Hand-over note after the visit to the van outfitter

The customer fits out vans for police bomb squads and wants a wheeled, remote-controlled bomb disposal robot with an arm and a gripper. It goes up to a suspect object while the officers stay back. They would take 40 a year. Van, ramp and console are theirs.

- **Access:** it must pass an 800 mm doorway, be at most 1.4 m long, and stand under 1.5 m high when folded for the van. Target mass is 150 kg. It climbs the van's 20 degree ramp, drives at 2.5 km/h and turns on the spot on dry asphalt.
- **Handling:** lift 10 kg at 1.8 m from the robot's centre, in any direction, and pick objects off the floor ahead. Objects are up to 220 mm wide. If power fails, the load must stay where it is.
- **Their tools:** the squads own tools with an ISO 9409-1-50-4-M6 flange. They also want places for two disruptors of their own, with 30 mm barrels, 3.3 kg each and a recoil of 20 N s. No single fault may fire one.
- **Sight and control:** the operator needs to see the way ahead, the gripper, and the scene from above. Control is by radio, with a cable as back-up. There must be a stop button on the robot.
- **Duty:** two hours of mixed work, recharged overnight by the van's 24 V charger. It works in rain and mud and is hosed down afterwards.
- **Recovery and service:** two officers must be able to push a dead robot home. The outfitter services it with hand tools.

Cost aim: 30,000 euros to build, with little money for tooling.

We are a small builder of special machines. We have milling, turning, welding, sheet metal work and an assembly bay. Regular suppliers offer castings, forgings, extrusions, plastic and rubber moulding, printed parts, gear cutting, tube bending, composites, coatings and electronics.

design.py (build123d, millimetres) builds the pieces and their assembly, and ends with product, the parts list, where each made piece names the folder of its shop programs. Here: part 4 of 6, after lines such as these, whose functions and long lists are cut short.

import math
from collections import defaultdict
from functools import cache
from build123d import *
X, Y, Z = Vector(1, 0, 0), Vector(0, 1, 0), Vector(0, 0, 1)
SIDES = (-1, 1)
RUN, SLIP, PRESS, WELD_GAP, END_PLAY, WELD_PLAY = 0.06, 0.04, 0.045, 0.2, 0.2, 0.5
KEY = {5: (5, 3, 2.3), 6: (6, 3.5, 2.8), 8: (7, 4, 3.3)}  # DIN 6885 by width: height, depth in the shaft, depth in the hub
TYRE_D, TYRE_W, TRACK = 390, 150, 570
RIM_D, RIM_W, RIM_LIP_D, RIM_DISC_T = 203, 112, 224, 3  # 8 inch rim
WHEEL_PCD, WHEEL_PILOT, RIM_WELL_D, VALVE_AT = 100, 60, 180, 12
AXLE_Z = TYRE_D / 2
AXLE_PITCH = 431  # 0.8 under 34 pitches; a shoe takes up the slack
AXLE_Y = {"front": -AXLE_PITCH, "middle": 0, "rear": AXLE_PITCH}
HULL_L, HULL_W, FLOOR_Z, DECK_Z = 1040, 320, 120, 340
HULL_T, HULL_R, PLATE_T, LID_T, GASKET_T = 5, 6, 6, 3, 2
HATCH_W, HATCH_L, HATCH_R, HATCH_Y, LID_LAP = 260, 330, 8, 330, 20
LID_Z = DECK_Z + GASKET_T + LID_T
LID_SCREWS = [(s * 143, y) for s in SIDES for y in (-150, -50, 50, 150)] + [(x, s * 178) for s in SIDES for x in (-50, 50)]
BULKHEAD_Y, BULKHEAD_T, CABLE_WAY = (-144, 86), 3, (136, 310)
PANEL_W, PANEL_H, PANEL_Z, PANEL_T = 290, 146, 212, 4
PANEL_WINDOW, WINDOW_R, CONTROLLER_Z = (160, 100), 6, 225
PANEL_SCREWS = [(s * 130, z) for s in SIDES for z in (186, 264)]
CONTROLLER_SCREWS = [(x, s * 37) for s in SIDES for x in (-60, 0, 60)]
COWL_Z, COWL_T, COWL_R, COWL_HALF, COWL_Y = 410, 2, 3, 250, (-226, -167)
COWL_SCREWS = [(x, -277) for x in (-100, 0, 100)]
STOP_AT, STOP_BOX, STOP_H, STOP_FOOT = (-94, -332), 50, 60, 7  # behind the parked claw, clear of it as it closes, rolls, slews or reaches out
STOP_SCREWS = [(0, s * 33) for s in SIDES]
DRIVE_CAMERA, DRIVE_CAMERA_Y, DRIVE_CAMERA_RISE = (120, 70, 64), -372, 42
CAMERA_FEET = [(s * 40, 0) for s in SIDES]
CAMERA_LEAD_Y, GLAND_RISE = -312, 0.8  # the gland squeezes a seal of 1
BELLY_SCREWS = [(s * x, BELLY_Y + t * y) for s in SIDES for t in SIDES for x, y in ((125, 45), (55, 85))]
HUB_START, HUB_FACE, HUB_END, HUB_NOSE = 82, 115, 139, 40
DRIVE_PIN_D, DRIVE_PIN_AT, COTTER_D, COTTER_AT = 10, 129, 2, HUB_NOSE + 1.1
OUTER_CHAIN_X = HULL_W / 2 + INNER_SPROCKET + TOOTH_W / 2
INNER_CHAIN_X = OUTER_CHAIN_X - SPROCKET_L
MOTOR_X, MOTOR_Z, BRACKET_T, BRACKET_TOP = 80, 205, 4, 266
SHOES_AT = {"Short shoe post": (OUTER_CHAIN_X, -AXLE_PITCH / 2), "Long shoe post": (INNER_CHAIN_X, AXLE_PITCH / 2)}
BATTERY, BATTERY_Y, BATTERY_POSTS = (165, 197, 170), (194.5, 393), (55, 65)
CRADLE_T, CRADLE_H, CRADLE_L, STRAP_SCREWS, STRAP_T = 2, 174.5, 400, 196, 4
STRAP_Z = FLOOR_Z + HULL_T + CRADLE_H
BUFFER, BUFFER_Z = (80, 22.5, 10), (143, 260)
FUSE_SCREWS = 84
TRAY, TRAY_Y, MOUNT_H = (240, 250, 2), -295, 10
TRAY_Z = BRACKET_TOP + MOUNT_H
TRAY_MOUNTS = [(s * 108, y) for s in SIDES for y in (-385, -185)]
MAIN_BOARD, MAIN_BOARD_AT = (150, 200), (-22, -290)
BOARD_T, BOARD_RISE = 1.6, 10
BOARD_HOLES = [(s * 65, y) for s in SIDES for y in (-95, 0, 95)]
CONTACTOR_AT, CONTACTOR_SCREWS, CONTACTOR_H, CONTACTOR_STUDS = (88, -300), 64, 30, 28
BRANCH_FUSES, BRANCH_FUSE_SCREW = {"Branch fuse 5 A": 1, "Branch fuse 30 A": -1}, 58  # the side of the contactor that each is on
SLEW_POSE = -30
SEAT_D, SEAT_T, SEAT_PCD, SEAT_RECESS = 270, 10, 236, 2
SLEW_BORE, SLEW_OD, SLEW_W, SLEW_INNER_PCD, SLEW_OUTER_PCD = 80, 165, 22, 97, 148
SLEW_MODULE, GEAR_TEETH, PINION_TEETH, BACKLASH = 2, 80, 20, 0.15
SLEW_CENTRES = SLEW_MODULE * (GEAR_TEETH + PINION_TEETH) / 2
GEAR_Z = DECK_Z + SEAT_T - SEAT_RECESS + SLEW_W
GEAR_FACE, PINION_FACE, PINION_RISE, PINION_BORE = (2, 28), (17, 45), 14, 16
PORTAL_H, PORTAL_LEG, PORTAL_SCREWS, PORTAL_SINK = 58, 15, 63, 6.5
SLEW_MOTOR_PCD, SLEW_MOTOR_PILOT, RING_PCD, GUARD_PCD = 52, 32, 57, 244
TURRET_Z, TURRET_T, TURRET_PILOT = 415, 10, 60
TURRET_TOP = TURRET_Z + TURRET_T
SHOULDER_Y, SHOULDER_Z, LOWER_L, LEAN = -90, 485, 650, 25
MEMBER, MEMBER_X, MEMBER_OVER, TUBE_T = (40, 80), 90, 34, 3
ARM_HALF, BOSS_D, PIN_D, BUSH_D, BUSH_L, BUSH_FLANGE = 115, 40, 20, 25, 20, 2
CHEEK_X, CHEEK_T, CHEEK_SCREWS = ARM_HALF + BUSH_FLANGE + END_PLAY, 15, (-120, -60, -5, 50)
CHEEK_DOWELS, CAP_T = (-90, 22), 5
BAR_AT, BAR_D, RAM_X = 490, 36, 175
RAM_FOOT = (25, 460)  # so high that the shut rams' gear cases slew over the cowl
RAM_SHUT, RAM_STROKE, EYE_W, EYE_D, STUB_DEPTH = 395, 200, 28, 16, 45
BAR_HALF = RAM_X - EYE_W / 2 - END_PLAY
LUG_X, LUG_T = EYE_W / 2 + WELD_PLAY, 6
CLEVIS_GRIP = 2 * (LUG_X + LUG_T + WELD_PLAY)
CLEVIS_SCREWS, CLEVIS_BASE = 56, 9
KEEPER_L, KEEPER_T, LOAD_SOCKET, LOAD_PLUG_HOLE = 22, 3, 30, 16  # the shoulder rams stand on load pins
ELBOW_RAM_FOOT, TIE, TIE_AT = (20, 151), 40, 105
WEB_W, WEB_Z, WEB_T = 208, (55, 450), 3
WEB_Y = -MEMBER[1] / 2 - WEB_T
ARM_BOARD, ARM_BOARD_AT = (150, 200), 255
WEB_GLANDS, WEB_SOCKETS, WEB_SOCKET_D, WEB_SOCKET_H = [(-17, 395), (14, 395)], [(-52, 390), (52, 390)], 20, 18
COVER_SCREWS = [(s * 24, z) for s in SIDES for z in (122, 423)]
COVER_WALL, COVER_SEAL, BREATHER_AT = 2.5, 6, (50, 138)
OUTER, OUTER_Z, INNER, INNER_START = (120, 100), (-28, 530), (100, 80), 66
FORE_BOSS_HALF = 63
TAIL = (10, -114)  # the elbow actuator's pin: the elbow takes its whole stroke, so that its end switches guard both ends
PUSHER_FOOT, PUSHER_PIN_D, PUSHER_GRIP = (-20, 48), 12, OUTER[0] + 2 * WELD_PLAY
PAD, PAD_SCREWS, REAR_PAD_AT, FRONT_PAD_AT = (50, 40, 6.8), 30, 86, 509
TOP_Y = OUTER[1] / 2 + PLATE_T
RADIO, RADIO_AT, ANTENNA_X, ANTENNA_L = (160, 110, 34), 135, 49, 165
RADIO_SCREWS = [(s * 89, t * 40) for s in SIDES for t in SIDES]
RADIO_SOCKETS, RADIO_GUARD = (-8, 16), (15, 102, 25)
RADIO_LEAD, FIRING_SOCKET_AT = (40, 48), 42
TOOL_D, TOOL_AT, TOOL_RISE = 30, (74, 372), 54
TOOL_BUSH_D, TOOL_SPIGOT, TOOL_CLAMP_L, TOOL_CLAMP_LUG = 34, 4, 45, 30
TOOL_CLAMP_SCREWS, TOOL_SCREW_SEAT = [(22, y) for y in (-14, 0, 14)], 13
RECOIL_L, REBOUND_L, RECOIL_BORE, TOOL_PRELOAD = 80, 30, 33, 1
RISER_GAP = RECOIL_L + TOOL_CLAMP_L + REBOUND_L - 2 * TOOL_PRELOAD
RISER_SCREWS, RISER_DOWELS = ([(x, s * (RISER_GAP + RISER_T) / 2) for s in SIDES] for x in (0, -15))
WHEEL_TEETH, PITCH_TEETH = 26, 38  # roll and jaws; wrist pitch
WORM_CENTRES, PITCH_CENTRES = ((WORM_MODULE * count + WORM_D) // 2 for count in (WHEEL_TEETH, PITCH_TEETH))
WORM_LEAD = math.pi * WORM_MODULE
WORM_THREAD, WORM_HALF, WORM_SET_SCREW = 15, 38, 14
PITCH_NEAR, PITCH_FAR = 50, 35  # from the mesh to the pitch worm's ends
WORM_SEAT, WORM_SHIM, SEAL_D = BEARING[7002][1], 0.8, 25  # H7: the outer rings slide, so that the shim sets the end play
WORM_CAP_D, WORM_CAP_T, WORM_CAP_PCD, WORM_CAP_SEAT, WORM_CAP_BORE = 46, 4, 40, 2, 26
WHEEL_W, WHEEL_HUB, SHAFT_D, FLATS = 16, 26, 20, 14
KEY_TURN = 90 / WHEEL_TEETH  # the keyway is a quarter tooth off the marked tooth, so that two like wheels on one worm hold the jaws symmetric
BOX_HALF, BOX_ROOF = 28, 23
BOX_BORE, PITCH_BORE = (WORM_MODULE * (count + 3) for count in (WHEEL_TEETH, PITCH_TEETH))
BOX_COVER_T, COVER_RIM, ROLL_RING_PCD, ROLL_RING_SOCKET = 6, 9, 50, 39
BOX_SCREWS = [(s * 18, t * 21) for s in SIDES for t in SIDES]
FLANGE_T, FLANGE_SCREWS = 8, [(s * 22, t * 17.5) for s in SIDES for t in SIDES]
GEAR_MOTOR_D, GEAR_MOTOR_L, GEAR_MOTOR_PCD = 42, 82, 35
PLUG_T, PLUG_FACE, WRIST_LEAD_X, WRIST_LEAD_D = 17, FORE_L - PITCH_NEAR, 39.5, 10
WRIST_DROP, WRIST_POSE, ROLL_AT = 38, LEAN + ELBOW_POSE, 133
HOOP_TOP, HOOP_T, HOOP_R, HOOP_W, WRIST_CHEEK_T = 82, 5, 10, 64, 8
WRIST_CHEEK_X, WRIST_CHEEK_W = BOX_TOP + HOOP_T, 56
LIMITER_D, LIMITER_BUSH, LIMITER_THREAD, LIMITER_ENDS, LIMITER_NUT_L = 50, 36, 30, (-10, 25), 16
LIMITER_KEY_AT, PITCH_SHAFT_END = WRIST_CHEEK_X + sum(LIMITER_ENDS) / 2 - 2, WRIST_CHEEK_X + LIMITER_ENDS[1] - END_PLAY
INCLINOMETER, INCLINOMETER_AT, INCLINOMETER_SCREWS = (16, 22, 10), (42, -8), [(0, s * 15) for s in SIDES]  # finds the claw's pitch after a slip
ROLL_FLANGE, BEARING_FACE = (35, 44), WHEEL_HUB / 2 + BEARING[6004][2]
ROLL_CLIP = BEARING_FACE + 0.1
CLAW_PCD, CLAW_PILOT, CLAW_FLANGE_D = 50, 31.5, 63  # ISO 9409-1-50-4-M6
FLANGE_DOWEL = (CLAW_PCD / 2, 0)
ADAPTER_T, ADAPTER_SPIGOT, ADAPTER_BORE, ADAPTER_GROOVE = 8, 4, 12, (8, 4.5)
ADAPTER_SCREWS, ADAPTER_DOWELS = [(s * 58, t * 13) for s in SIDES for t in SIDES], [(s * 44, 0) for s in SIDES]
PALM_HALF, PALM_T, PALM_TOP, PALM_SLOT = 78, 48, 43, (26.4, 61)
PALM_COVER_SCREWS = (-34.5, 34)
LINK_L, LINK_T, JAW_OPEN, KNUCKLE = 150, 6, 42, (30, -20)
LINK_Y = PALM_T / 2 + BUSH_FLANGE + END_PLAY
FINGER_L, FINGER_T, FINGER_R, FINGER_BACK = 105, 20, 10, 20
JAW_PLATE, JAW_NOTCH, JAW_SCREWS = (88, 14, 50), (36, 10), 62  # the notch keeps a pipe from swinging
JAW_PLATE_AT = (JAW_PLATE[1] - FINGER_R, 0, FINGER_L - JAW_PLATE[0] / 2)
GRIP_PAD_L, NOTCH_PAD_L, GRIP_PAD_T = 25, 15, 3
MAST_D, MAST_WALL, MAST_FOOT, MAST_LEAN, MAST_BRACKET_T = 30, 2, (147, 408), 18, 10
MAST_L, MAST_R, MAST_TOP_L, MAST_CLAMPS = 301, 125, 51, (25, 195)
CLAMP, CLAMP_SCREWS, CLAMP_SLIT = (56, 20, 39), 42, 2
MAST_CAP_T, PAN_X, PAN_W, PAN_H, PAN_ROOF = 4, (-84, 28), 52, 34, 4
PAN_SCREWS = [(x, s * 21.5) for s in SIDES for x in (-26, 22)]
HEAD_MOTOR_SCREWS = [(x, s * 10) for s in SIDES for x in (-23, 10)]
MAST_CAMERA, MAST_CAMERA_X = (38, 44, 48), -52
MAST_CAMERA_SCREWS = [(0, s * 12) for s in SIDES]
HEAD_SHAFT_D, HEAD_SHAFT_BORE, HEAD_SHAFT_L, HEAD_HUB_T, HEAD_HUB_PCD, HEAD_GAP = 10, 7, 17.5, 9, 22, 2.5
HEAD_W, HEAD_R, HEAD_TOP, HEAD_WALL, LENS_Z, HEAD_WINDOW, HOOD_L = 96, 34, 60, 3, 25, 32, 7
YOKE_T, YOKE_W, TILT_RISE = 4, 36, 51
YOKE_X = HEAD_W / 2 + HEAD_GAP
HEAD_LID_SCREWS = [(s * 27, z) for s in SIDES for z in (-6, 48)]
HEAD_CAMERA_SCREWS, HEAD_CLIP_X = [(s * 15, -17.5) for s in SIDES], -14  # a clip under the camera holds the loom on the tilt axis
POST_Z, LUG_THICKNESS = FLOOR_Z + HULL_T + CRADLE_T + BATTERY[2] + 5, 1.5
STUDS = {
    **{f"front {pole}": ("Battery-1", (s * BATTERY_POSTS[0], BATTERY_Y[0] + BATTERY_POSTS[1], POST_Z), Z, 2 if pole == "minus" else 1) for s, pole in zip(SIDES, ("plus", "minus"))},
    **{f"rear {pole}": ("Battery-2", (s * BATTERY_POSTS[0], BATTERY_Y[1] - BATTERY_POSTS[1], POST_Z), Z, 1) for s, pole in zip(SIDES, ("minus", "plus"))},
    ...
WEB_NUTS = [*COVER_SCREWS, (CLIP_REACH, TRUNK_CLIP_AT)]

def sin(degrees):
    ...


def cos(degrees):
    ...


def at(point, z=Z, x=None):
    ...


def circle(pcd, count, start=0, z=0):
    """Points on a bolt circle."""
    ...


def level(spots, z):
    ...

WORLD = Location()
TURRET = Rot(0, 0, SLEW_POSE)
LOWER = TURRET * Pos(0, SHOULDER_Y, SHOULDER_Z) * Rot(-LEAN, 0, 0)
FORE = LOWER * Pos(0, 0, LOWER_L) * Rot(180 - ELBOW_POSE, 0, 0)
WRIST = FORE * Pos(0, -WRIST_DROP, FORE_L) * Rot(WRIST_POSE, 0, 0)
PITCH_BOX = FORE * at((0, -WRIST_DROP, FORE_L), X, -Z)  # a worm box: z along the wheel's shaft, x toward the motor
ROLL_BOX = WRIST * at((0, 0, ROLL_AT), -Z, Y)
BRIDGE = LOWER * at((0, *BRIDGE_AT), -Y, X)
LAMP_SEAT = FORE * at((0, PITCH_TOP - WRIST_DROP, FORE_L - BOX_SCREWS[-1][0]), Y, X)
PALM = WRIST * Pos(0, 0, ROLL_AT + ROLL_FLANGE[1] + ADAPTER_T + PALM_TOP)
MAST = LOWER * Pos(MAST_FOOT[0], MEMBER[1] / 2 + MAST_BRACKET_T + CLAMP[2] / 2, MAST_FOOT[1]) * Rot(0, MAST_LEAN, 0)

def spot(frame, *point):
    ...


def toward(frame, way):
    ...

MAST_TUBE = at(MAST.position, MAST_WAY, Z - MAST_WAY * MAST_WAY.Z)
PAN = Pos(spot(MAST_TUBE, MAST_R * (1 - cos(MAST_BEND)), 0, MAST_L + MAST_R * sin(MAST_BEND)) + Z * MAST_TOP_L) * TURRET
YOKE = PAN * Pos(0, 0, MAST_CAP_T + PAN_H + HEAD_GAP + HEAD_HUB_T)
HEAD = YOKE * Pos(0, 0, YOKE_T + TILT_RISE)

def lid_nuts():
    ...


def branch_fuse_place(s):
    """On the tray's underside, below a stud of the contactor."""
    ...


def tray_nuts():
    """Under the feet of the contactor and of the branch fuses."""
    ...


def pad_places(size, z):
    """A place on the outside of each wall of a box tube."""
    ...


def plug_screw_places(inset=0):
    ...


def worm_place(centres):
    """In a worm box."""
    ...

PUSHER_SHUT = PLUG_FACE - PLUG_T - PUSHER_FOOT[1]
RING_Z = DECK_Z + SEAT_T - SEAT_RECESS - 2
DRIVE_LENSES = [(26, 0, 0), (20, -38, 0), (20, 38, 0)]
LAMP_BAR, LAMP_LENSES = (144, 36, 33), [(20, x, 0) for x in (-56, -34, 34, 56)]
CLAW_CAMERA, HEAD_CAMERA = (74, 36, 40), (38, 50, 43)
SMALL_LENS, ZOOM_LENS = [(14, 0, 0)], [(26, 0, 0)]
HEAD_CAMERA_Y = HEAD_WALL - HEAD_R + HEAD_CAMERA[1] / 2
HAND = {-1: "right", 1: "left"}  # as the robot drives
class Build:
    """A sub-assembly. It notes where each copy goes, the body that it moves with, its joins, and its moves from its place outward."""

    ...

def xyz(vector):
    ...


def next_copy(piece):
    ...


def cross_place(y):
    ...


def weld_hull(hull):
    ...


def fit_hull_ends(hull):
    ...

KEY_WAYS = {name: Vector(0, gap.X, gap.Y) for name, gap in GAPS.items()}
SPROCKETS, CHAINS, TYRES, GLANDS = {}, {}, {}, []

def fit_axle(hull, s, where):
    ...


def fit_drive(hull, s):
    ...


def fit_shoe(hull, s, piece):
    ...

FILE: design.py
def fit_running_gear(hull):
    for s in SIDES:
        for piece in SHOES_AT:
            fit_shoe(hull, s, piece)
        for where in AXLE_Y:
            fit_axle(hull, s, where)
    for s in SIDES:
        fit_drive(hull, s)
    for s in SIDES:
        for name, piece, x, y, t in (("motor", "Motor chain", INNER_CHAIN_X, -AXLE_PITCH, 1), ("front", "Axle chain", OUTER_CHAIN_X, 0, -1), ("rear", "Axle chain", INNER_CHAIN_X, 0, 1)):
            CHAINS[s, name] = hull.copy(piece, at((s * x, y, AXLE_Z), t * X, t * Y))
            hull.step([CHAINS[s, name]], in_place="opened")


def fit_wheels(hull):
    for s in SIDES:
        for where, y in AXLE_Y.items():
            wheel = hull.within(at((s * TRACK / 2, y, AXLE_Z), s * X, KEY_WAYS[where]), f"{HAND[s]} {where} wheel")
            TYRES[wheel.body] = wheel.step([wheel.copy(piece) for piece in ("Tyre", "Rim", "Air tube")], Z * 120)[0]
            wheel.screws("Wheel bolt M10x16", circle(WHEEL_PCD, 4, 45, HULL_W / 2 + HUB_FACE + RIM_DISC_T - TRACK / 2), Z)
            pin = wheel.within(at((HUB_NOSE / 2, 0, HULL_W / 2 + DRIVE_PIN_AT - TRACK / 2), X, Z))
            pin.put("Spring cotter", Pos(0, 0, -COTTER_AT), Y * 18, X * 90, snap=pin.put("Drive pin", WORLD, Z * 50, X * 90))


def fit_supply(hull):
    floor = FLOOR_Z + HULL_T + CRADLE_T
    for z in BUFFER_Z:
        hull.put("Battery buffer", at((0, BULKHEAD_Y[1] + BUFFER[2] / 2, z), Y, X), Y * 120, Z * 230, glue="Battery bulkhead-1")
        hull.put("Battery buffer", Pos(0, HULL_L / 2 - PLATE_T - BUFFER[1] / 2, z), -Y * 60, Z * 230, glue="Tail plate-1")
    hull.put("Battery", Pos(0, BATTERY_Y[0], floor), Y * 100, Z * 230)
    hull.put("Battery", Pos(0, BATTERY_Y[1], floor) * Rot(0, 0, 180), Z * 230)
    for y in BATTERY_Y:
        strap = hull.aside(next_copy("Battery strap").lower(), Pos(0, y, STRAP_Z))
        strap.put("Strap pad", Pos(0, 0, -3), -Z * 20, glue=strap.put("Battery strap"))
        hull.fit(strap, Z * 60)
        hull.screws("Button screw M5x10", [(s * STRAP_SCREWS / 2, y, STRAP_Z + STRAP_T) for s in SIDES], Z)
    hull.put("Fuse holder", Pos(0, BATTERY_Y[1], STRAP_Z + STRAP_T))
    hull.screws("Cap screw M4x8", [(s * FUSE_SCREWS / 2, BATTERY_Y[1], STRAP_Z + STRAP_T + 4) for s in SIDES], Z)


def fit_electronics(hull):
    face = -HULL_L / 2 - GASKET_T
    hull.put("Panel gasket", at((0, -HULL_L / 2, CONTROLLER_Z), -Y, X), glue="Nose plate-1")
    hull.put("Panel frame", cross_place(-HULL_L / 2))
    panel = hull.aside("end panel")
    panel.put("End panel", cross_place(face))
    panel.put("Drive controller", Pos(0, face, CONTROLLER_Z), Y * 40)
    panel.screws("Button screw M5x10", [(x, face - PANEL_T, CONTROLLER_Z + z) for x, z in CONTROLLER_SCREWS], -Y)
    hull.fit(panel, -Y * 100)
    hull.screws("Button screw M6x12", [(x, face - PANEL_T, z) for x, z in PANEL_SCREWS], -Y)
    hull.several("Rubber mount", level(TRAY_MOUNTS, BRACKET_TOP), Z)
    tray, top = hull.aside("electronics tray"), TRAY_Z + TRAY[2]
    sheet = tray.put("Electronics tray", Pos(0, TRAY_Y, TRAY_Z))
    fit_board(tray.within(Pos(*MAIN_BOARD_AT, TRAY_Z)), "Main board", sheet)
    tray.several("Clinch nut M4", level(tray_nuts(), TRAY_Z), -Z, press=sheet)
    tray.put("Contactor", Pos(*CONTACTOR_AT, top))
    tray.screws("Cap screw M4x10", level(tray_nuts()[:2], top + 4), Z, Z * 40)
    for piece, s in BRANCH_FUSES.items():
        tray.put(piece, Pos(0, 0, TRAY[2]) * branch_fuse_place(s))
    tray.screws("Cap screw M4x10", level(tray_nuts()[2:], top + 4), Z, Z * 40)
    hull.fit(tray, Z * 80)
    hull.screws("Button screw M4x6", level(TRAY_MOUNTS, top), Z)
    for _, foot, axis, lugs in STUDS.values():
        hull.put("Terminal nut", at(Vector(foot) + axis * lugs * LUG_THICKNESS, axis), axis * 15, *[X * (119 - foot[0])] * (foot[0] > 110), Z * 130)


def fit_board(build, piece, sheet):
    build.several("Standoff", level(BOARD_HOLES, 0), Z, -Z * 20, press=sheet)
    build.put(piece, Pos(0, 0, BOARD_RISE))
    build.screws("Button screw M3x8", level(BOARD_HOLES, BOARD_RISE + BOARD_T), Z)

def front_lid():
    """Camera and stop button go on at the bench. Their leads are long enough to be plugged with the lid held 250 mm up."""
    lid = Build("front lid", Pos(0, 0, LID_Z), "hull")
    lid.put("Grommet", Pos(*STOP_AT, 0), snap=lid.put("Front lid", Pos(0, -HATCH_Y, -LID_T)))
    lid.several("Blind clinch nut", level(lid_nuts(), -LID_T), -Z, press="Front lid-1")
    lid.put("Gland seal", Pos(0, CAMERA_LEAD_Y, 0))
    lid.put("Cable gland 4", Pos(0, CAMERA_LEAD_Y, GLAND_RISE))
    lid.put("Panel nut M12", at((0, CAMERA_LEAD_Y, -LID_T), -Z))
    stand = lid.within(Pos(0, DRIVE_CAMERA_Y, 0))
    stand.put("Camera cradle")
    stand.screws("Button screw M5x12", level(CAMERA_FEET, 2), Z)
    camera = stand.within(Pos(0, 0, DRIVE_CAMERA_RISE))
    fit_camera(camera, "Drive camera", DRIVE_CAMERA, DRIVE_LENSES, Z * 70)
    camera.put("Camera hood", WORLD, Z * 70)
    for s in SIDES:
        camera.screws("Button screw M5x10", [(s * (DRIVE_CAMERA[0] / 2 + 4), 0, 0)], s * X)
    stop = lid.aside("stop button", Pos(*STOP_AT, 0))
    stop.put("Stop pedestal")
    stop.put("Stop button", Pos(0, 0, STOP_H), Z * 50)
    stop.put("Panel nut M22", at((0, 0, STOP_H - 3), -Z), -Z * 75)
    lid.fit(stop, Z * 80)
    lid.within(Pos(*STOP_AT, 0)).screws("Button screw M5x16", level(STOP_SCREWS, STOP_FOOT), Z)
    return lid


def close_hull(hull):
    hull.put("Belly plate", Pos(0, 0, FLOOR_Z - LID_T), -Z * 20)
    hull.screws("Button screw M5x12", level(BELLY_SCREWS, FLOOR_Z - LID_T), -Z)
    for s in SIDES:
        hatch = hull.within(Pos(0, s * HATCH_Y, DECK_Z))
        hatch.put("Lid gasket", glue="Deck-1")
        hatch.put("Lid frame")
        if s < 0:
            hull.fit(front_lid(), Z * 40)
        else:
            hatch.put("Rear lid", Pos(0, 0, GASKET_T))
        hatch.screws("Button screw M5x10", level(LID_SCREWS, GASKET_T + LID_T), Z)
    lid = hull.within(Pos(0, 0, LID_Z))
    lid.put("Cowl", Pos(0, sum(COWL_Y) / 2, COWL_Z - COWL_T - LID_Z), Z * 100)
    lid.screws("Button screw M5x12", level(COWL_SCREWS, COWL_T), Z)


def glaze(build, case, size, lenses):
    for d, x, z in lenses:
        build.put(f"Window {d}", at((x, -size[1] / 2, z), -Y), glue=case)


def fit_camera(build, piece, size, lenses, *moves):
    unit = build.aside(piece.lower())
    glaze(unit, unit.put(piece), size, lenses)
    fit_holders(unit, unit.name)
    build.fit(unit, *moves)


def fit_slew(hull):
    base = hull.aside("slew base", Pos(0, 0, DECK_Z))
    base.put("Slew seat")
    motor = base.within(Pos(0, -SLEW_CENTRES, 0))
    pinion = motor.within(Rot(0, 0, (180 - SLEW_POSE * GEAR_TEETH) / PINION_TEETH), "slew pinion")
    motor.step([motor.copy("Slew motor"), pinion.copy("Slew motor shaft")], -Z * 70)
    motor.screws("Countersunk screw M6x20", circle(SLEW_MOTOR_PCD, 3, 30, SEAT_T), Z)
    ring = base.within(Pos(0, 0, RING_Z - DECK_Z))
    ring.step([ring.copy("Turret slip ring"), ring.copy("Turret slip ring rotor", TURRET, "turret")], Z * 70)
    ring.screws("Cap screw M4x8", circle(RING_PCD, 3, 0, 3), Z)
    race = base.within(Pos(0, 0, SEAT_T - SEAT_RECESS))
    race.step([race.copy("Slew bearing outer ring"), race.copy("Slew bearing inner ring", TURRET, "turret")], Z * 110)
    race.screws("Cap screw M5x25", circle(SLEW_OUTER_PCD, 10, 0, SLEW_W - 5.4), Z)
    pinion.put("Slew pinion", Pos(0, 0, PINION_RISE))
    pinion.screws("Set screw M4x6", [(0, PINION_BORE / 2 + 6, PINION_RISE + 7)], Y)
    portal = motor.aside("pinion portal", Pos(0, 0, SEAT_T))
    portal.put("Pinion bush", Pos(0, 0, PORTAL_H), Z * 20, press=portal.put("Pinion portal"))
    motor.fit(portal, Z * 70)
    motor.screws("Cap screw M6x60", [(s * PORTAL_SCREWS / 2, 0, SEAT_T + PORTAL_H - PORTAL_SINK) for s in SIDES], Z)
    hull.fit(base, Z * 230)
    hull.screws("Cap screw M6x16", circle(SEAT_PCD, 8, 22.5, DECK_Z + SEAT_T), Z)
    turret = hull.within(TURRET, "turret")
    turret.put("Rotor gasket", Pos(0, 0, TURRET_Z - 8 - GASKET_T), Z * 50, glue="Turret slip ring rotor-1")
    gear = turret.put("Slew gear", Pos(0, 0, GEAR_Z), Z * 90)
    turret.put("V-ring", Pos(0, 0, TURRET_Z - 5), Z * 60, press=gear)
    hull.put("Slew guard", Pos(0, 0, DECK_Z + SEAT_T), Z * 110)
    hull.screws("Cap screw M4x10", circle(GUARD_PCD, 4, 45, DECK_Z + SEAT_T + 4), Z, Z * 60)


def fit_turret(turret):
    table = turret.aside("turret")
    plate = table.put("Turret plate", Pos(0, 0, TURRET_Z))
    for s in SIDES:
        x = s * (CHEEK_X + CHEEK_T / 2)
        dowels = table.several("Dowel 6x12", [(x, y, TURRET_TOP) for y in CHEEK_DOWELS], Z, press=plate)
        table.put("Shoulder bracket", Pos(x, SHOULDER_Y, SHOULDER_Z), press=dowels[0])
        table.screws("Countersunk screw M8x25", [(x, y, TURRET_Z) for y in CHEEK_SCREWS], -Z)
        table.put("Ram clevis", at((s * RAM_X, RAM_FOOT[0], TURRET_TOP), Z, s * X))
        table.screws("Button screw M8x20", [(s * RAM_X, RAM_FOOT[0] + t * CLEVIS_SCREWS / 2, TURRET_TOP + CLEVIS_BASE) for t in SIDES], Z)
    fit_holders(table, "turret")
    turret.fit(table, Z * 80)
    turret.screws("Cap screw M5x70", circle(SLEW_INNER_PCD, 10, 0, TURRET_TOP), Z)


PITCH_AXIS = toward(TURRET, X)
RAMS = {f"{HAND[s]} ram": (spot(TURRET, s * RAM_X, *RAM_FOOT), spot(LOWER, s * RAM_X, 0, BAR_AT)) for s in SIDES}
RAMS["elbow ram"] = (spot(LOWER, 0, *ELBOW_RAM_FOOT), spot(FORE, 0, *TAIL))


def ram(name):
    foot, eye = RAMS[name]
    unit = Build(name, at(foot, eye - foot, PITCH_AXIS), name)
    return [unit.copy(piece) for piece in ("Ram body", "Ram foot", "Ram motor")] + [unit.copy("Ram rod", Pos(0, 0, (eye - foot).length), name + " rod")]


def lower_arm():
    arm = Build("lower arm", LOWER, "lower arm")
    tie = arm.put("Cross tie", at((0, ELBOW_RAM_FOOT[0], TIE_AT), X, Y))
    members = [arm.put("Side member", Pos(s * MEMBER_X, 0, 0), s * X * 40, weld=tie) for s in SIDES]
    tube = arm.put("Shoulder tube", at((0, 0, 0), X), X * 240, weld=members)
    bar = arm.put("Cross bar", at((0, 0, BAR_AT), X), X * 290, weld=members)
    arm.put("Cable bridge", LOWER.inverse() * BRIDGE, Y * 60, weld=members)
    for s, member in zip(SIDES, members):
        arm.put("Elbow boss", at((s * ARM_HALF, 0, LOWER_L), s * X), s * X * 60, weld=member)
        arm.put("Ram lug", Pos(s * (LUG_X + LUG_T / 2), *ELBOW_RAM_FOOT), weld=tie)
    front = arm.within(at((0, -MEMBER[1] / 2, 0), -Y, X))
    sheet = front.aside("web")
    web = sheet.put("Web", weld=members)
    sheet.several("Clinch nut M4", level(WEB_NUTS, 0), -Z, press=web)
    front.fit(sheet, Z * 40)
    arm.put("Mast bracket", at((MAST_FOOT[0], MEMBER[1] / 2 + MAST_BRACKET_T, MAST_FOOT[1]), -Y, X), Y * 40, weld=members[1])
    for s, member in zip(SIDES, members):
        arm.put("Pivot bush", at((s * ARM_HALF, 0, 0), s * X), press=tube)
        arm.put("Stub pin", at((s * BAR_HALF, 0, BAR_AT), s * X), s * X * 60, press=bar)
        for z, way in ((-MEMBER_OVER, -Z), (LOWER_L + MEMBER_OVER, Z)):
            arm.put("Tube end", at((s * MEMBER_X, 0, z), way, X), press=member)
    front.several("Gland seal", level(WEB_GLANDS, 0), -Z, -Z * 100)
    for d, point in zip((4, 5), level(WEB_GLANDS, -GLAND_RISE)):
        GLANDS.append(front.put(f"Cable gland {d}", at(point, -Z), -Z * 100))
    front.put("Breather", at((*BREATHER_AT, 0), -Z), -Z * 100)
    front.several("Panel nut M12", level([*WEB_GLANDS, BREATHER_AT], WEB_T), Z)
    front.put("Entry grommet", Pos(0, 0, WEB_T), glue=web)
    front.several("Arm socket", level(WEB_SOCKETS, 0), -Z, -Z * 100)
    front.several("Panel nut M20", level(WEB_SOCKETS, WEB_T), Z)
    fit_board(front.within(Pos(0, ARM_BOARD_AT, 0)), "Arm board", web)
    fit_holders(arm, "lower arm")
    return arm


def fit_pivot(build, piece, half):
    build.put(piece, at((0, 0, 0), X), -X * (2 * half + 10))
    for s in SIDES:
        build.put("Pin cap", at((s * half, 0, 0), s * X), s * X * 10)
        build.screws("Button screw M8x16", [(s * (half + CAP_T), 0, 0)], s * X)


def fit_lower_arm(robot):
    turret, arm = robot.within(TURRET, "turret"), robot.within(LOWER, "lower arm")
    arm.fit(lower_arm(), Z * 120)
    fit_pivot(turret.within(Pos(0, SHOULDER_Y, SHOULDER_Z)), "Shoulder pin", CHEEK_X + CHEEK_T)
    for k, s in enumerate(SIDES, 1):
        name = f"{HAND[s]} ram"
        turret.step(ram(name), s * X * 60, turn={"at": xyz(RAMS[name][1]), "axis": xyz(PITCH_AXIS), "angle": -9})
        arm.put("Circlip 16", at((s * (BAR_HALF + EYE_W + 2 * END_PLAY), 0, BAR_AT), s * X), snap=f"Stub pin-{k}")
        foot = turret.within(at((s * RAM_X, *RAM_FOOT), s * X, -Z))
        foot.put("Circlip 16", at((0, 0, -CLEVIS_GRIP / 2), -Z), -Z * 12, -X * 40, snap=foot.put("Load pin", WORLD, Z * 60))
        foot.screws("Cap screw M4x10", [(KEEPER_L, 0, LUG_X + LUG_T + KEEPER_T)], Z)


WORMS = {"pitch": ("Pitch worm", PITCH_TEETH, PITCH_NEAR, PITCH_FAR), **dict.fromkeys(("roll", "jaw"), ("Worm", WHEEL_TEETH, WORM_HALF, WORM_HALF))}
MESHES = {}


def worm_cartridge(name, frame, body, wheel, flange="Motor flange", flange_place=Pos(0, 0, WORM_HALF)):
    """Gear motor, flange, worm and near bearing, with the worm turned to mesh with a wheel at its place."""
    piece, count, near, _ = WORMS[name]
    seen = frame.inverse() * wheel
    inward, tooth = -seen.position.normalized(), toward(seen, X)
    turn = math.degrees(math.atan2(-inward.Y, -inward.X) - count * math.atan2(tooth.Z, tooth.dot(inward)))
    unit = Build(f"{name} drive", frame, body)
    rotor = unit.within(Rot(0, 0, turn), f"{name} worm")
    face = at((0, 0, near + FLANGE_T), -Z, X)
    unit.put(flange, flange_place)
    unit.step([unit.copy(f"{name.title()} motor", face), rotor.copy(f"{name.title()} motor shaft", face)], Z * 50)
    unit.screws("Cap screw M4x10", circle(GEAR_MOTOR_PCD, 4, 0, near + 4.4), -Z)
    spindle = rotor.aside(f"{name} worm")
    MESHES[rotor.body] = spindle.put(piece, glue=f"{name.title()} motor shaft-1")  # retaining compound, beside the set screw
    spindle.bearing(7002, at((0, 0, near), -Z), Z * 20, MESHES[rotor.body], rotor.body, [], body)
    unit.fit(spindle, -Z * 30)
    rotor.screws("Set screw M4x6", [(9, 0, near - WORM_SET_SCREW)], X)
    return unit


def fit_far_bearing(build, name):
    build.bearing(7002, Pos(0, 0, -WORMS[name][3]), -Z * 30, MESHES[f"{name} worm"], f"{name} worm", [], build.body)


def fit_worm(bore, name, cartridge, screw, thickness):
    """The worm is screwed in along its wheel. Far bearing, shim and cap go in from the other end, where the end play is tried and set."""
    _, _, near, far = WORMS[name]
    bore.fit(cartridge, Z * 6 * WORM_LEAD, Z * 60, lead=round(WORM_LEAD, 5), at=xyz(bore.frame.position))
    bore.screws(screw, level(FLANGE_SCREWS, near + thickness), Z)
    fit_far_bearing(bore, name)
    bore.put("Worm shim", at((0, 0, -far), -Z))
    cap = bore.within(at((0, 0, -far - WORM_CAP_SEAT), -Z, X))
    cap.put("Worm cap")
    cap.screws("Cap screw M3x10", circle(WORM_CAP_PCD, 4, 45, WORM_CAP_T), Z)


def fit_bearing_cover(box, piece, bore, s, shaft, turning, travel, seal=True):
    side = box.within(at((0, 0, s * BOX_HALF), s * Z, X))
    unit = side.aside(next_copy(piece).lower())
    cover = unit.put(piece)
    unit.bearing(6004, Pos(0, 0, WHEEL_HUB / 2 - BOX_HALF), -Z * 20, shaft, turning, cover, box.body)
    if seal:
        unit.put("Wrist seal", Pos(0, 0, BOX_COVER_T - 1), press=cover)
    side.fit(unit, Z * travel)
    side.screws("Cap screw M3x10", circle(bore + COVER_RIM, 4, 0, BOX_COVER_T - 3), Z)


WHEEL_ON_SHAFT = Rot(0, 0, -KEY_TURN)
KEY_IN_SHAFT = at((SHAFT_D / 2 - KEY[6][1], 0, 0), X, Z)


def telescope():
    """The inner tube with its actuator and the wrist's pitch gear."""
    slide = Build("telescope", FORE, "inner tube")
    box, shaft_place = slide.within(FORE.inverse() * PITCH_BOX), WRIST * at((0, 0, 0), X, Z)
    box.put("Pitch housing")
    output = Build("pitch wheel", shaft_place, "wrist")
    shaft = output.put("Pitch shaft")
    output.put("Key 6x25", KEY_IN_SHAFT)
    MESHES["wrist"] = output.put("Pitch wheel", WHEEL_ON_SHAFT, Z * 100)
    box.fit(output, Z * 120)
    for s in SIDES:
        fit_bearing_cover(box, "Pitch cover", PITCH_BORE, s, shaft, "wrist", 90)
        box.put("Pitch sleeve", at((0, 0, s * BEARING_FACE), s * Z), s * Z * 80, body="wrist")
    bore = box.within(worm_place(PITCH_CENTRES))
    in_tube = bore.frame.inverse() * FORE
    drive = worm_cartridge("pitch", bore.frame, slide.body, shaft_place * WHEEL_ON_SHAFT, "Tube plug", in_tube * Pos(0, 0, PLUG_FACE))
    pusher = drive.within(in_tube * Pos(0, *PUSHER_FOOT))
    pusher.step([pusher.copy("Extension actuator", body="forearm"), pusher.copy("Extension actuator rod")], -Z * 100)
    pusher.screws("Cap screw M6x20", [(0, 0, PUSHER_SHUT + PLUG_T - 7)], Z, Z * 70)
    fit_worm(bore, "pitch", drive, "Cap screw M5x25", PLUG_T)
    tube = slide.aside("inner tube")
    wall = tube.put("Inner tube")
    fit_holders(tube, "telescope", Z * 480)
    slide.fit(tube, -Z * 560)
    for place in plug_screw_places():
        slide.within(place).screws("Button screw M5x10", [(0, 0, 0)], Z)
    for place in pad_places(INNER, REAR_PAD_AT):
        slide.put("Rear pad" if abs(place.position.X) > 1 else "Wide rear pad", place, press=wall)
    return slide


def forearm():
    arm = Build("forearm", FORE, "forearm")
    tube = arm.put("Outer tube")
    lugs = [arm.put("Tail lug", Pos(s * (LUG_X + LUG_T / 2), 0, 0), -Z * 120, weld=tube) for s in SIDES]
    boss = arm.put("Elbow tube", at((0, 0, 0), X), X * 140, weld=[tube, *lugs])
    arm.put("Top plate", at((0, OUTER[1] / 2, 0), Y, -X), weld=tube)
    for s in SIDES:
        arm.put("Pivot bush", at((s * FORE_BOSS_HALF, 0, 0), s * X), press=boss)
    arm.put("Grommet", at((RADIO_LEAD[0], OUTER[1] / 2, RADIO_LEAD[1]), Y), snap=tube)
    firing = arm.within(at((0, OUTER[1] / 2, FIRING_SOCKET_AT), Y, X))
    firing.put("Firing socket")
    firing.put("Panel nut M16", at((0, 0, -TUBE_T), -Z), -Z * 16, Y * 200)
    fit_holders(arm, "forearm", Z * 520)
    slide = telescope()
    arm.fit(slide, Z * 520)
    for place in pad_places(OUTER, FRONT_PAD_AT):
        piece = "Front pad" if abs(place.position.X) > 1 else "Wide front pad"
        pad = arm.aside(next_copy(piece).lower(), place * Pos(0, 0, -TUBE_T - PAD[2]))
        pad.several("Pad insert", [(s * PAD_SCREWS / 2, 0, PAD[2]) for s in SIDES], Z, press=pad.put(piece))
        arm.fit(pad, Z * 43, toward(place, Z) * 60, aside=dict.fromkeys(slide.names(), xyz(toward(FORE, Z * 60))))  # with the telescope drawn out a little
        arm.within(place).screws("Button screw M4x8", [(s * PAD_SCREWS / 2, 0, 0) for s in SIDES], Z)
    arm.pin("Pusher pin", PUSHER_PIN_D, (0, *PUSHER_FOOT), PUSHER_GRIP)
    return arm


def fit_forearm(robot):
    lower, arm = robot.within(LOWER, "lower arm"), robot.within(FORE, "forearm")
    lower.step(ram("elbow ram"), Y * 150)
    lower.pin("Clevis pin", EYE_D, (0, *ELBOW_RAM_FOOT), CLEVIS_GRIP, Y * 120)
    lower.fit(forearm(), Z * 150)
    fit_pivot(lower.within(Pos(0, 0, LOWER_L)), "Elbow pin", ARM_HALF)
    arm.pin("Clevis pin", EYE_D, (0, *TAIL), CLEVIS_GRIP)
    top = arm.within(at((0, TOP_Y, RADIO_AT), Y, X))
    top.step([top.copy("Radio"), *[top.copy("Socket cap", at((x, -RADIO[1] / 2, RADIO[2] / 2), -Y)) for x in RADIO_SOCKETS]], Z * 40)
    for x, _ in RADIO_SCREWS[::2]:
        top.put("Radio guard", Pos(x, 0, 4))
    top.screws("Cap screw M5x35", level(RADIO_SCREWS, 4 + RADIO_GUARD[2]), Z)
    top.put("Antenna", Pos(ANTENNA_X, 30, RADIO[2]))
    for s in SIDES:
        fit_tool_mount(arm.within(at((s * TOOL_AT[0], TOP_Y, TOOL_AT[1]), Y, -s * X)), s)


def fit_tool_mount(top, s):
    forward, rear = s * Y, Vector(0, -s * RISER_GAP / 2, TOOL_RISE)
    mount = top.aside(f"{HAND[s]} tool mount")
    riser = mount.put("Clamp riser")
    stack = mount.aside(f"{HAND[s]} tool clamp", Pos(rear + forward * (RECOIL_L - TOOL_PRELOAD + TOOL_CLAMP_L / 2)))
    clamp = stack.put("Tool clamp")
    stack.screws("Cap screw M6x30", level(TOOL_CLAMP_SCREWS, TOOL_SCREW_SEAT), Z)
    buffers = [stack.put(piece, at(t * forward * TOOL_CLAMP_L / 2, t * forward), press=clamp) for t, piece in zip(SIDES, ("Recoil buffer", "Rebound buffer"))]
    mount.fit(stack, Z * 70)
    for t, buffer in zip(SIDES, buffers):
        mount.put("Barrel bush", at(t * forward * (RISER_GAP / 2 - TOOL_SPIGOT) + Z * TOOL_RISE, t * forward), press=[riser, buffer])
    mount.several("Dowel 6x12", level(RISER_DOWELS[:1], 0), -Z, press=[riser, "Top plate-1"])
    top.several("Dowel 6x12", level(RISER_DOWELS[1:], 0), Z, press="Top plate-1")
    top.fit(mount, Z * 40)
    top.screws("Cap screw M8x25", level(RISER_SCREWS, -PLATE_T), -Z)


def jaw_points(s):
    """In the palm: the pivots of drive link and idler link, and their pins in the finger."""
    pivot, knuckle = Vector(s * WORM_CENTRES, 0, 0), Vector(s * KNUCKLE[0], 0, KNUCKLE[1])
    link = Vector(s * sin(JAW_OPEN), 0, cos(JAW_OPEN)) * LINK_L
    return pivot, pivot + knuckle, pivot + link, pivot + knuckle + link


def idler(s, t):
    return f"{HAND[s]} {'front' if t > 0 else 'rear'} idler"


def fit_jaw_plate(finger):
    jaw = finger.aside(next_copy("Jaw plate").lower(), at(JAW_PLATE_AT, -Y, Z))
    plate = jaw.put("Jaw plate")
    for s in SIDES:
        mouth, slope = Vector(s * JAW_NOTCH[0] / 2, JAW_PLATE[1]), Vector(s * JAW_NOTCH[0] / 2, JAW_NOTCH[1]).normalized()
        jaw.put("Grip pad", at(mouth + s * X * (GRIP_PAD_L / 2 + 0.5), Y, X), glue=plate)
        jaw.put("Notch pad", at(mouth - slope * (NOTCH_PAD_L / 2 + 0.5), s * Z.cross(slope), slope), Y * 40, glue=plate)
    finger.fit(jaw, -X * 40)
    finger.screws("Button screw M6x25", [(FINGER_BACK, 0, JAW_PLATE_AT[2] + s * JAW_SCREWS / 2) for s in SIDES], X)


def fit_tool_flange(hand, palm):
    top = hand.within(at((0, 0, -PALM_TOP), -Z, X))
    dowels = top.several("Dowel 6x12", level(ADAPTER_DOWELS, 0), Z, press=palm)
    unit = top.aside("tool flange")
    shaft = unit.put("Roll shaft", unit.frame.inverse() * ROLL_BOX)
    unit.several("Dowel 6x12", level([FLANGE_DOWEL], ADAPTER_T), -Z, press=shaft)
    unit.put("Claw adapter", WORLD, -Z * 40, press=dowels[0])
    unit.screws("Countersunk screw M6x16", circle(CLAW_PCD, 4, 45), -Z)
    top.fit(unit, Z * 40)
    top.screws("Cap screw M5x16", level(ADAPTER_SCREWS, ADAPTER_T), Z)


def claw():
    hand = Build("claw", PALM, "palm")
    palm = hand.put("Palm")
    shafts = {s: at(jaw_points(s)[0], Y, jaw_points(s)[2] - jaw_points(s)[0]) for s in SIDES}
    hand.put("Worm shim", Pos(0, 0, -WORM_HALF - WORM_SHIM), Z * 90)
    cartridge = worm_cartridge("jaw", PALM, hand.body, PALM * shafts[1] * WHEEL_ON_SHAFT)
    fit_far_bearing(cartridge, "jaw")
    hand.fit(cartridge, Z * 90)  # it slides in and out by hand until the shim is right
    hand.screws("Cap screw M5x16", level(FLANGE_SCREWS, WORM_HALF + FLANGE_T), Z)
    for s in SIDES:
        pivot, knuckle, tip, heel = jaw_points(s)
        jaw = hand.within(body=f"{HAND[s]} jaw")
        MESHES[jaw.body] = jaw.put("Worm wheel", shafts[s] * WHEEL_ON_SHAFT, s * X * 80)  # both marked faces look forward
        spindle = jaw.aside(f"{HAND[s]} jaw shaft", shafts[s])
        spindle.put("Key 6x25", KEY_IN_SHAFT, press=spindle.put("Jaw shaft"))
        hand.fit(spindle, Y * 70)
        for t in SIDES:
            hand.put("Jaw bush", at(pivot + t * Y * PALM_T / 2, t * Y), press=palm)
        pins = [hand.put("Knuckle pin", at(knuckle, Y), Y * 70, press=palm)]
        end = hand.within(at((s * PALM_HALF, 0, 0), s * X, s * Y))
        end.put("Palm cover")
        end.screws("Button screw M3x8", [(0, z, 2) for z in PALM_COVER_SCREWS], Z)
        finger = hand.aside(f"{HAND[s]} finger", at(tip, Z, s * X), f"{HAND[s]} finger")
        blade = finger.put("Finger")
        pins += finger.several("Knuckle pin", [(0, 0, 0), (KNUCKLE[0], 0, KNUCKLE[1])], Y, Y * 60, press=blade)
        fit_jaw_plate(finger)
        for t in SIDES:
            middle, face = t * Y * (LINK_Y + LINK_T / 2), t * Y * (LINK_Y + LINK_T)
            jaw.put("Drive link", at(pivot + middle, t * Y, tip - pivot))
            jaw.put("End washer", at(pivot + face, t * Y))
            jaw.screws("Button screw M8x12", [pivot + face + t * Y * 2], t * Y)
            if t < 0:
                hand.fit(finger, Y * 80)
            hand.put("Idler link", at(knuckle + middle, t * Y, tip - pivot), body=idler(s, t))
            for point, pin, body in zip((knuckle, tip, heel), pins, (hand.body, finger.body, finger.body)):
                hand.put("Circlip 8", at(point + face + t * Y * 0.1, t * Y), body=body, snap=pin)
    fit_tool_flange(hand, palm)
    fit_holders(hand, "claw")
    return hand


def roll_unit():
    box = Build("roll unit", ROLL_BOX, "wrist")
    bore, shaft = box.within(worm_place(WORM_CENTRES)), next_copy("Roll shaft")
    box.put("Roll housing")
    fit_bearing_cover(box, "Bearing cover", BOX_BORE, -1, shaft, "palm", 30)
    wheel = box.aside("roll wheel", body="palm")
    MESHES["palm"] = wheel.put("Worm wheel", WHEEL_ON_SHAFT)
    wheel.put("Key 6x25", KEY_IN_SHAFT, Z * 40, press=MESHES["palm"])
    box.fit(wheel, Z * 60)
    fit_bearing_cover(box, "Bearing cover", BOX_BORE, 1, shaft, "palm", 30, seal=False)
    box.fit(claw(), -Z * 80)
    box.put("Circlip 20", Pos(0, 0, ROLL_CLIP), body="palm", snap=shaft)
    fit_worm(bore, "roll", worm_cartridge("roll", bore.frame, box.body, ROLL_BOX * WHEEL_ON_SHAFT), "Cap screw M5x16", FLANGE_T)
    ring = box.within(Pos(0, 0, BOX_HALF + BOX_COVER_T))
    ring.step([ring.copy("Wrist slip ring"), ring.copy("Wrist slip ring rotor", body="palm", glue=shaft)], Z * 30)
    ring.screws("Button screw M3x8", circle(ROLL_RING_PCD, 2, 45, 3), Z)
    hoop = Build("hoop", WRIST * Pos(0, 0, HOOP_TOP), box.body)
    hoop.put("Hoop")
    sensor = hoop.within(at((*INCLINOMETER_AT, 0), -Z, X))
    sensor.put("Inclinometer")
    sensor.screws("Button screw M3x8", level(INCLINOMETER_SCREWS, 3), Z)
    box.fit(hoop, Z * 90)
    return box


def fit_wrist(robot):
    wrist = robot.within(WRIST, "wrist")
    face = WRIST_CHEEK_X + WRIST_CHEEK_T
    for s in SIDES:
        wrist.within(at((s * LIMITER_KEY_AT, 0, 0), X, Z)).put("Key 6x25", KEY_IN_SHAFT, press="Pitch shaft-1")
        side = wrist.within(at((s * WRIST_CHEEK_X, 0, 0), s * X, Z))
        unit = side.aside(f"{HAND[s]} cheek")  # its slip is set on the bench
        unit.put("Limiter hub")
        unit.put("Wrist cheek", at((0, 0, WRIST_CHEEK_T / 2), X, Z), Z * 40)
        unit.put("Limiter nut", Pos(0, 0, WRIST_CHEEK_T))
        side.fit(unit, Z * 50)
        side.put("End washer", Pos(0, 0, LIMITER_ENDS[1]))
        side.screws("Button screw M8x12", [(0, 0, LIMITER_ENDS[1] + 2)], Z)
        if s < 0:
            wrist.fit(roll_unit(), Y * 150)
        wrist.screws("Cap screw M5x20", [(s * face, y, ROLL_AT + z) for y, z in BOX_SCREWS], s * X)
    top = robot.within(LAMP_SEAT, "inner tube")
    lamps, camera = top.within(Pos(0, 0, LAMP_BAR[2] / 2)), top.within(Pos(0, 0, LAMP_BAR[2] + CLAW_CAMERA[2] / 2))
    cases = top.step([lamps.copy("Lamp bar"), camera.copy("Claw camera")], Z * 60)
    glaze(lamps, cases[0], LAMP_BAR, LAMP_LENSES)
    glaze(camera, cases[1], CLAW_CAMERA, SMALL_LENS)
    top.screws("Cap screw M5x80", [(x, 0, LAMP_BAR[2] + CLAW_CAMERA[2]) for _, x in BOX_SCREWS[:2]], Z)


def fit_head_motor(build, place, turn, turning, *moves):
    """place: the motor's face, on the inside of its wall."""
    motor = build.within(place)
    motor.step([motor.copy("Head motor"), motor.copy("Head motor shaft", Rot(0, 0, turn), turning)], *moves)


def camera_head():
    head = Build("camera head", HEAD, "head")
    head.put(f"Window {HEAD_WINDOW}", at((0, -HEAD_R - 2, LENS_Z), -Y), -Y * 20, glue=head.put("Head shell"))
    wall = at((HEAD_W / 2 - HEAD_WALL, 0, 0), X, -Z)
    fit_head_motor(head, wall, 180, "yoke", -Z * 120)
    head.within(wall).screws("Button screw M3x8", level(HEAD_MOTOR_SCREWS, HEAD_WALL), Z)
    fit_camera(head.within(Pos(0, HEAD_CAMERA_Y, LENS_Z)), "Head camera", HEAD_CAMERA, ZOOM_LENS, -X * 80)
    head.screws("Button screw M3x8", [(x, -HEAD_R, LENS_Z + z) for x, z in HEAD_CAMERA_SCREWS], -Y)
    head.put("Head lid", Pos(-HEAD_W / 2, 0, 0), -X * 30)
    head.several("Tapping screw", [(1 - HEAD_W / 2, y, z) for y, z in HEAD_LID_SCREWS], -X)
    return head


def mast():
    unit = Build("mast", WORLD, "lower arm")
    tube, pan, yoke = unit.put("Mast", MAST_TUBE), unit.within(PAN), unit.within(YOKE, "yoke")
    pan.put("Mast cap", weld=tube)
    for up in MAST_CLAMPS[::-1]:
        unit.within(MAST).put("Mast clamp", at((0, 0, up), Y, X), -Z * (up + 20), clamp=tube)
    unit.within(MAST).put("Mast bush", WORLD, -Z * 30, press=tube)
    pan.put("Cap bush", Pos(0, 0, MAST_CAP_T), press="Mast cap-1")
    fit_camera(pan.within(Pos(MAST_CAMERA_X, 0, -MAST_CAMERA[2] / 2)), "Mast camera", MAST_CAMERA, SMALL_LENS, -X * 60)
    pan.screws("Button screw M3x8", [(MAST_CAMERA_X + x, y, MAST_CAP_T) for x, y in MAST_CAMERA_SCREWS], Z)
    drive = pan.aside("pan drive", Pos(0, 0, MAST_CAP_T))
    drive.put("Pan housing")
    fit_head_motor(drive, Pos(0, 0, PAN_H - PAN_ROOF), 180, "yoke", -Z * 60)
    drive.screws("Button screw M3x8", level(HEAD_MOTOR_SCREWS, PAN_H), Z)
    pan.fit(drive, Z * 40)
    for s in SIDES:
        pan.screws("Cap screw M3x10", [(x, y, 0) for x, y in PAN_SCREWS if s * y > 0], -Z, s * Y * 60)
    hub = yoke.within(at((0, 0, -HEAD_HUB_T), Z, -X))
    hub.put("Pan hub")
    hub.screws("Set screw M4x10", [(14.5, 0, HEAD_HUB_T / 2)], X)
    yoke.put("Yoke")
    yoke.screws("Button screw M3x8", circle(HEAD_HUB_PCD, 3, 0, YOKE_T), Z)
    pan.put("Cable bung", Pos(0, 0, MAST_CAP_T + PAN_H - PAN_ROOF + HEAD_SHAFT_L), body="yoke", press="Head motor shaft-1")
    yoke.fit(camera_head(), Z * 70)
    left, right = (unit.within(HEAD * at((s * (YOKE_X + YOKE_T), 0, 0), s * X, Z), "yoke") for s in (1, -1))
    left.put("Tilt hub")
    left.screws("Button screw M3x12", circle(HEAD_HUB_PCD, 3, 60, HEAD_HUB_T), Z)
    left.screws("Set screw M4x10", [(14.5, 0, HEAD_HUB_T / 2)], X)
    left.put("Cable bung", Pos(0, 0, HEAD_SHAFT_L - HEAD_WALL - HEAD_GAP - YOKE_T), press="Head motor shaft-2")
    right.put("Trunnion")
    right.screws("Button screw M3x8", circle(HEAD_HUB_PCD, 3, 60, 4), Z)
    return unit


def fit_mast(robot):
    stand = robot.within(MAST, "lower arm")
    stand.fit(mast(), Y * 150)
    for up in MAST_CLAMPS:
        stand.screws("Cap screw M5x45", [(s * CLAMP_SCREWS / 2, CLAMP[2] / 2, up) for s in SIDES], Y)


def assemble():
    robot = Build("robot", WORLD, "hull")
    weld_hull(robot)
    fit_holders(robot, "hull")
    fit_hull_ends(robot)
    fit_running_gear(robot)
    fit_slew(robot)
    fit_supply(robot)
    fit_electronics(robot)
    close_hull(robot)
    fit_wheels(robot)
    fit_turret(robot.within(TURRET, "turret"))
    fit_lower_arm(robot)
    fit_forearm(robot)
    fit_mast(robot)
    front = robot.within(LOWER * at((0, WEB_Y, 0), -Y, X), "lower arm")
    front.put("Cover gasket", WORLD, Z * 60, X * 250, glue="Web-1")
    front.put("Arm cover", WORLD, Z * 60, X * 250)
    front.screws("Cap screw M4x12", level(COVER_SCREWS, 6), Z, Z * 50)
    fit_wrist(robot)
    return robot.steps

# ---------------------------------------------------------------- Wiring
#
# Rails
#   Battery  24 V, two 12 V 45 Ah blocks, through the 100 A fuse and the isolator, in 16 mm2.
#   Charge   12 A from the socket through the main fuse holder's 15 A tap: four hours, with isolator and key off.
#   Drives   24 V behind the contactor, 47 A, to the two-channel controller and on to the wheel motors in 10 mm2.
#   VM       24 V behind the contactor, fused at 30 A on its stud, for turret and shoulder.
#   VB       24 V from VM, fused at 15 A, for the arm board's drives. When many axes run at once they are slowed, to 26 A on VM and 13 A on VB.
#   VL       24 V ahead of the contactor, fused at 5 A on its stud and switched by the key; the boards make 12 V and 5 V from it.
#   VA       24 V from VL, fused at 2.5 A on each board, for brakes and lamps.
#   VF       24 V from VM, fused at 0.5 A and switched by the arming key: the only source of firing current.
# The key's start position pulls in a relay, which holds itself and feeds the contactor's coil through the stop button's first contact.
# The brakes are fed through its second contact and that relay; coil and brakes also drop with the watchdog.
# After a stop only the key restarts the drives; cameras and radio stay on.
# Whoever loads a disruptor carries the arming key. A minute after it is turned, a processor of its own can shut the arming relay, on the console's coded command.
#
# Load or sensor               Driver or input                        Harness
#   Wheel motors, 23 A           drive controller, on the hull's bus    Right motor, Left motor, Drive bus
#   Wheel brakes, 0.5 A          main board BSP76                       Right brake, Left brake
#   Contactor coil, 0.3 A        main board BSP76                       Control supply
#   Stop button, key switch      holding relay                          Stop, Tail
#   Arming key                   VF                                     Tail
#   Tether                       isolated RS-485; two transformers      Tail, Video ring
#   Drive camera and lamps       arm board's 12 V and switch; BSP76     Drive camera
#   Slew, 6.5 A, brake, encoder  main board BTN8982; BSP76; hull's bus  Slew
#   Shoulder rams, 8 A, pots     main board BTN8982                     Slip ring, Right ram, Left ram
#   Two load pins                main board's converter inputs          Slip ring, Right ram, Left ram
#   Arm board                    VB, VL, VF, the arm's bus; video       Slip ring, Video ring, Trunk
#   Elbow ram, 8 A, pot          arm board BTN8982                      Elbow ram
#   Extension, 4 A, pot          arm board BTN8982                      Forearm tail, Forearm
#   Radio                        switched 12 V, RS-485, video, sound    Forearm tail, Forearm
#   Two firing lines, 2 A pulse  arming relay, capacitor, shot relays   Forearm tail, Forearm
#   Pitch, 3.5 A, encoder        arm board BTN8982; RS-485              Wrist tail, Wrist
#   Roll, jaws, 2.3 A, encoders  arm board DRV8874; RS-485              Wrist tail, Wrist, Jaws
#   Inclinometer                 RS-485                                 Wrist tail, Wrist
#   Claw camera, sound, lamps    video switch; BSP76                    Wrist tail, Wrist
#   Pan and tilt with sensors    arm board DRV8874                      Mast
#   Zoom and mast cameras        video switch; serial line              Mast
# Where a loom passes a gland or bung, adhesive-lined shrink sleeve makes it round and watertight; only the braid is listed
# Video and sound run in coax and each firing line in a screened pair; the two wires of each bus are twisted, but listed as single wires

WIRES = {
    "VB": ("AWG18 PTFE red", 6.5), "VA": ("AWG22 PTFE red", 1.3), "BATTERY": ("AWG20 PTFE orange", 3.5), "VL": ("AWG22 PTFE orange", 1.5),
    "GND": ("AWG26 PTFE black", 0.9), "+5V": ("AWG26 PTFE pink", 0.1),
    **dict.fromkeys(("+12V", "CAMERA_12V", "RADIO_12V"), ("AWG26 PTFE yellow", 0.9)),
    **dict.fromkeys(("CAMERA_GND", "TETHER_GND"), ("AWG26 PTFE black", 0.2)),
    **dict.fromkeys(("ARMED", "RUN", "COIL_LOW", "STOP_SHUT", "BRAKE_FEED", "BRAKES"), ("AWG22 PTFE blue", 1.3)),
    **dict.fromkeys(("VF", "VF_FEED"), ("AWG24 PTFE violet", 0.05)),
    **{f"{bus}_{half}": (f"AWG26 PTFE {colour}", 0.05) for bus in ("BUS", "HULL", "TETHER", "RADIO", "ANGLE") for half, colour in (("A", "white"), ("B", "green"))},
}
for motors, size, amps in ((("RIGHT", "LEFT", "SLEW"), 18, 6.5), (("ELBOW",), 18, 8), (("REACH",), 20, 4), (("PITCH",), 20, 3.5), (("ROLL", "JAW"), 22, 2.3), (("PAN", "TILT"), 26, 0.3)):
    WIRES.update({f"{motor}_{half}": (f"AWG{size} PTFE {colour}", amps) for motor in motors for half, colour in (("A", "brown"), ("B", "blue"))})
SIGNAL = ("AWG26 PTFE grey", 0.3)
COAX, FIRING_PAIR = ("75 ohm PTFE robot coax", 1.2, ["white", "screen"]), ("2x0.14 screened twisted PTFE robot cable", 2.4, ["violet", "white", "screen"])
SCREENED = {  # by the net of the first core
    **dict.fromkeys(("VIDEO", "AUDIO", "TETHER_AUDIO", *[f"{name}_VIDEO" for name in ("DRIVE", "CLAW", "MAST", "RADIO", "TETHER")]), COAX),
    **dict.fromkeys(("FIRE_1", "FIRE_2"), FIRING_PAIR),
    "HEAD_VIDEO": ("75 ohm torsion robot micro coax", 0.8, COAX[2]),  # for the twist of pan and tilt
}
HEAVY_RETURNS = dict.fromkeys((3, 4), ("AWG18 PTFE black", 7))
PLUGGED = {"Main board-1": "@electronics tray", "Arm board-1": "@mast"}
CUT_LIST = {  # the free length of each stretch
    "Battery link": [47], "Fuse feed": [90], "Isolator feed": [175], "Main feed": [125, 115, 115, 220, 265], "Drive feed": [225], "Return": [315, 240, 145, 235],
    "Charging": [155, 90, 190, 130], "Board supply": [180, 160], "Control supply": [65, 75], "Drive bus": [165], "Stop": [350], "Drive camera": [350, 60], "Slew": [125], "Slip ring": [215, 220], "Video ring": [310, 210],
    "Tail": [290, 220, 130, 130, 155, 90, 65], "Right motor plus": [160], "Right motor minus": [160], "Right brake": [210], "Left motor plus": [170],
    "Left motor minus": [165], "Left brake": [260], "Trunk": [90, 225, 100], "Elbow ram": [110, 135], "Forearm tail": [90], "Forearm": [55, 305, 70, 85, 85],
    "Wrist tail": [90], "Wrist": [55, 308, 140, 415, 85, 220, 187, 80, 85, 130, 355, 23, 75, 68, 65], "Jaws": [145, 100], "Mast": [115, 130, 495, 125, 100, 665, 70, 85, 85, 55],
    "Right ram": [100, 160, 75], "Left ram": [100, 160, 75],
}


def holder(piece, stage, body, host, frame, point, normal, along, d):
    """A clip or tie mount on a face of its host, for a bundle of diameter d."""
    return {"piece": piece, "stage": stage, "body": body, "host": host, "place": frame * at(point, normal, along.cross(normal)), "d": d}


WALL_X, INNER_WALL_X = HULL_W / 2 - HULL_T, INNER[0] / 2 - TUBE_T
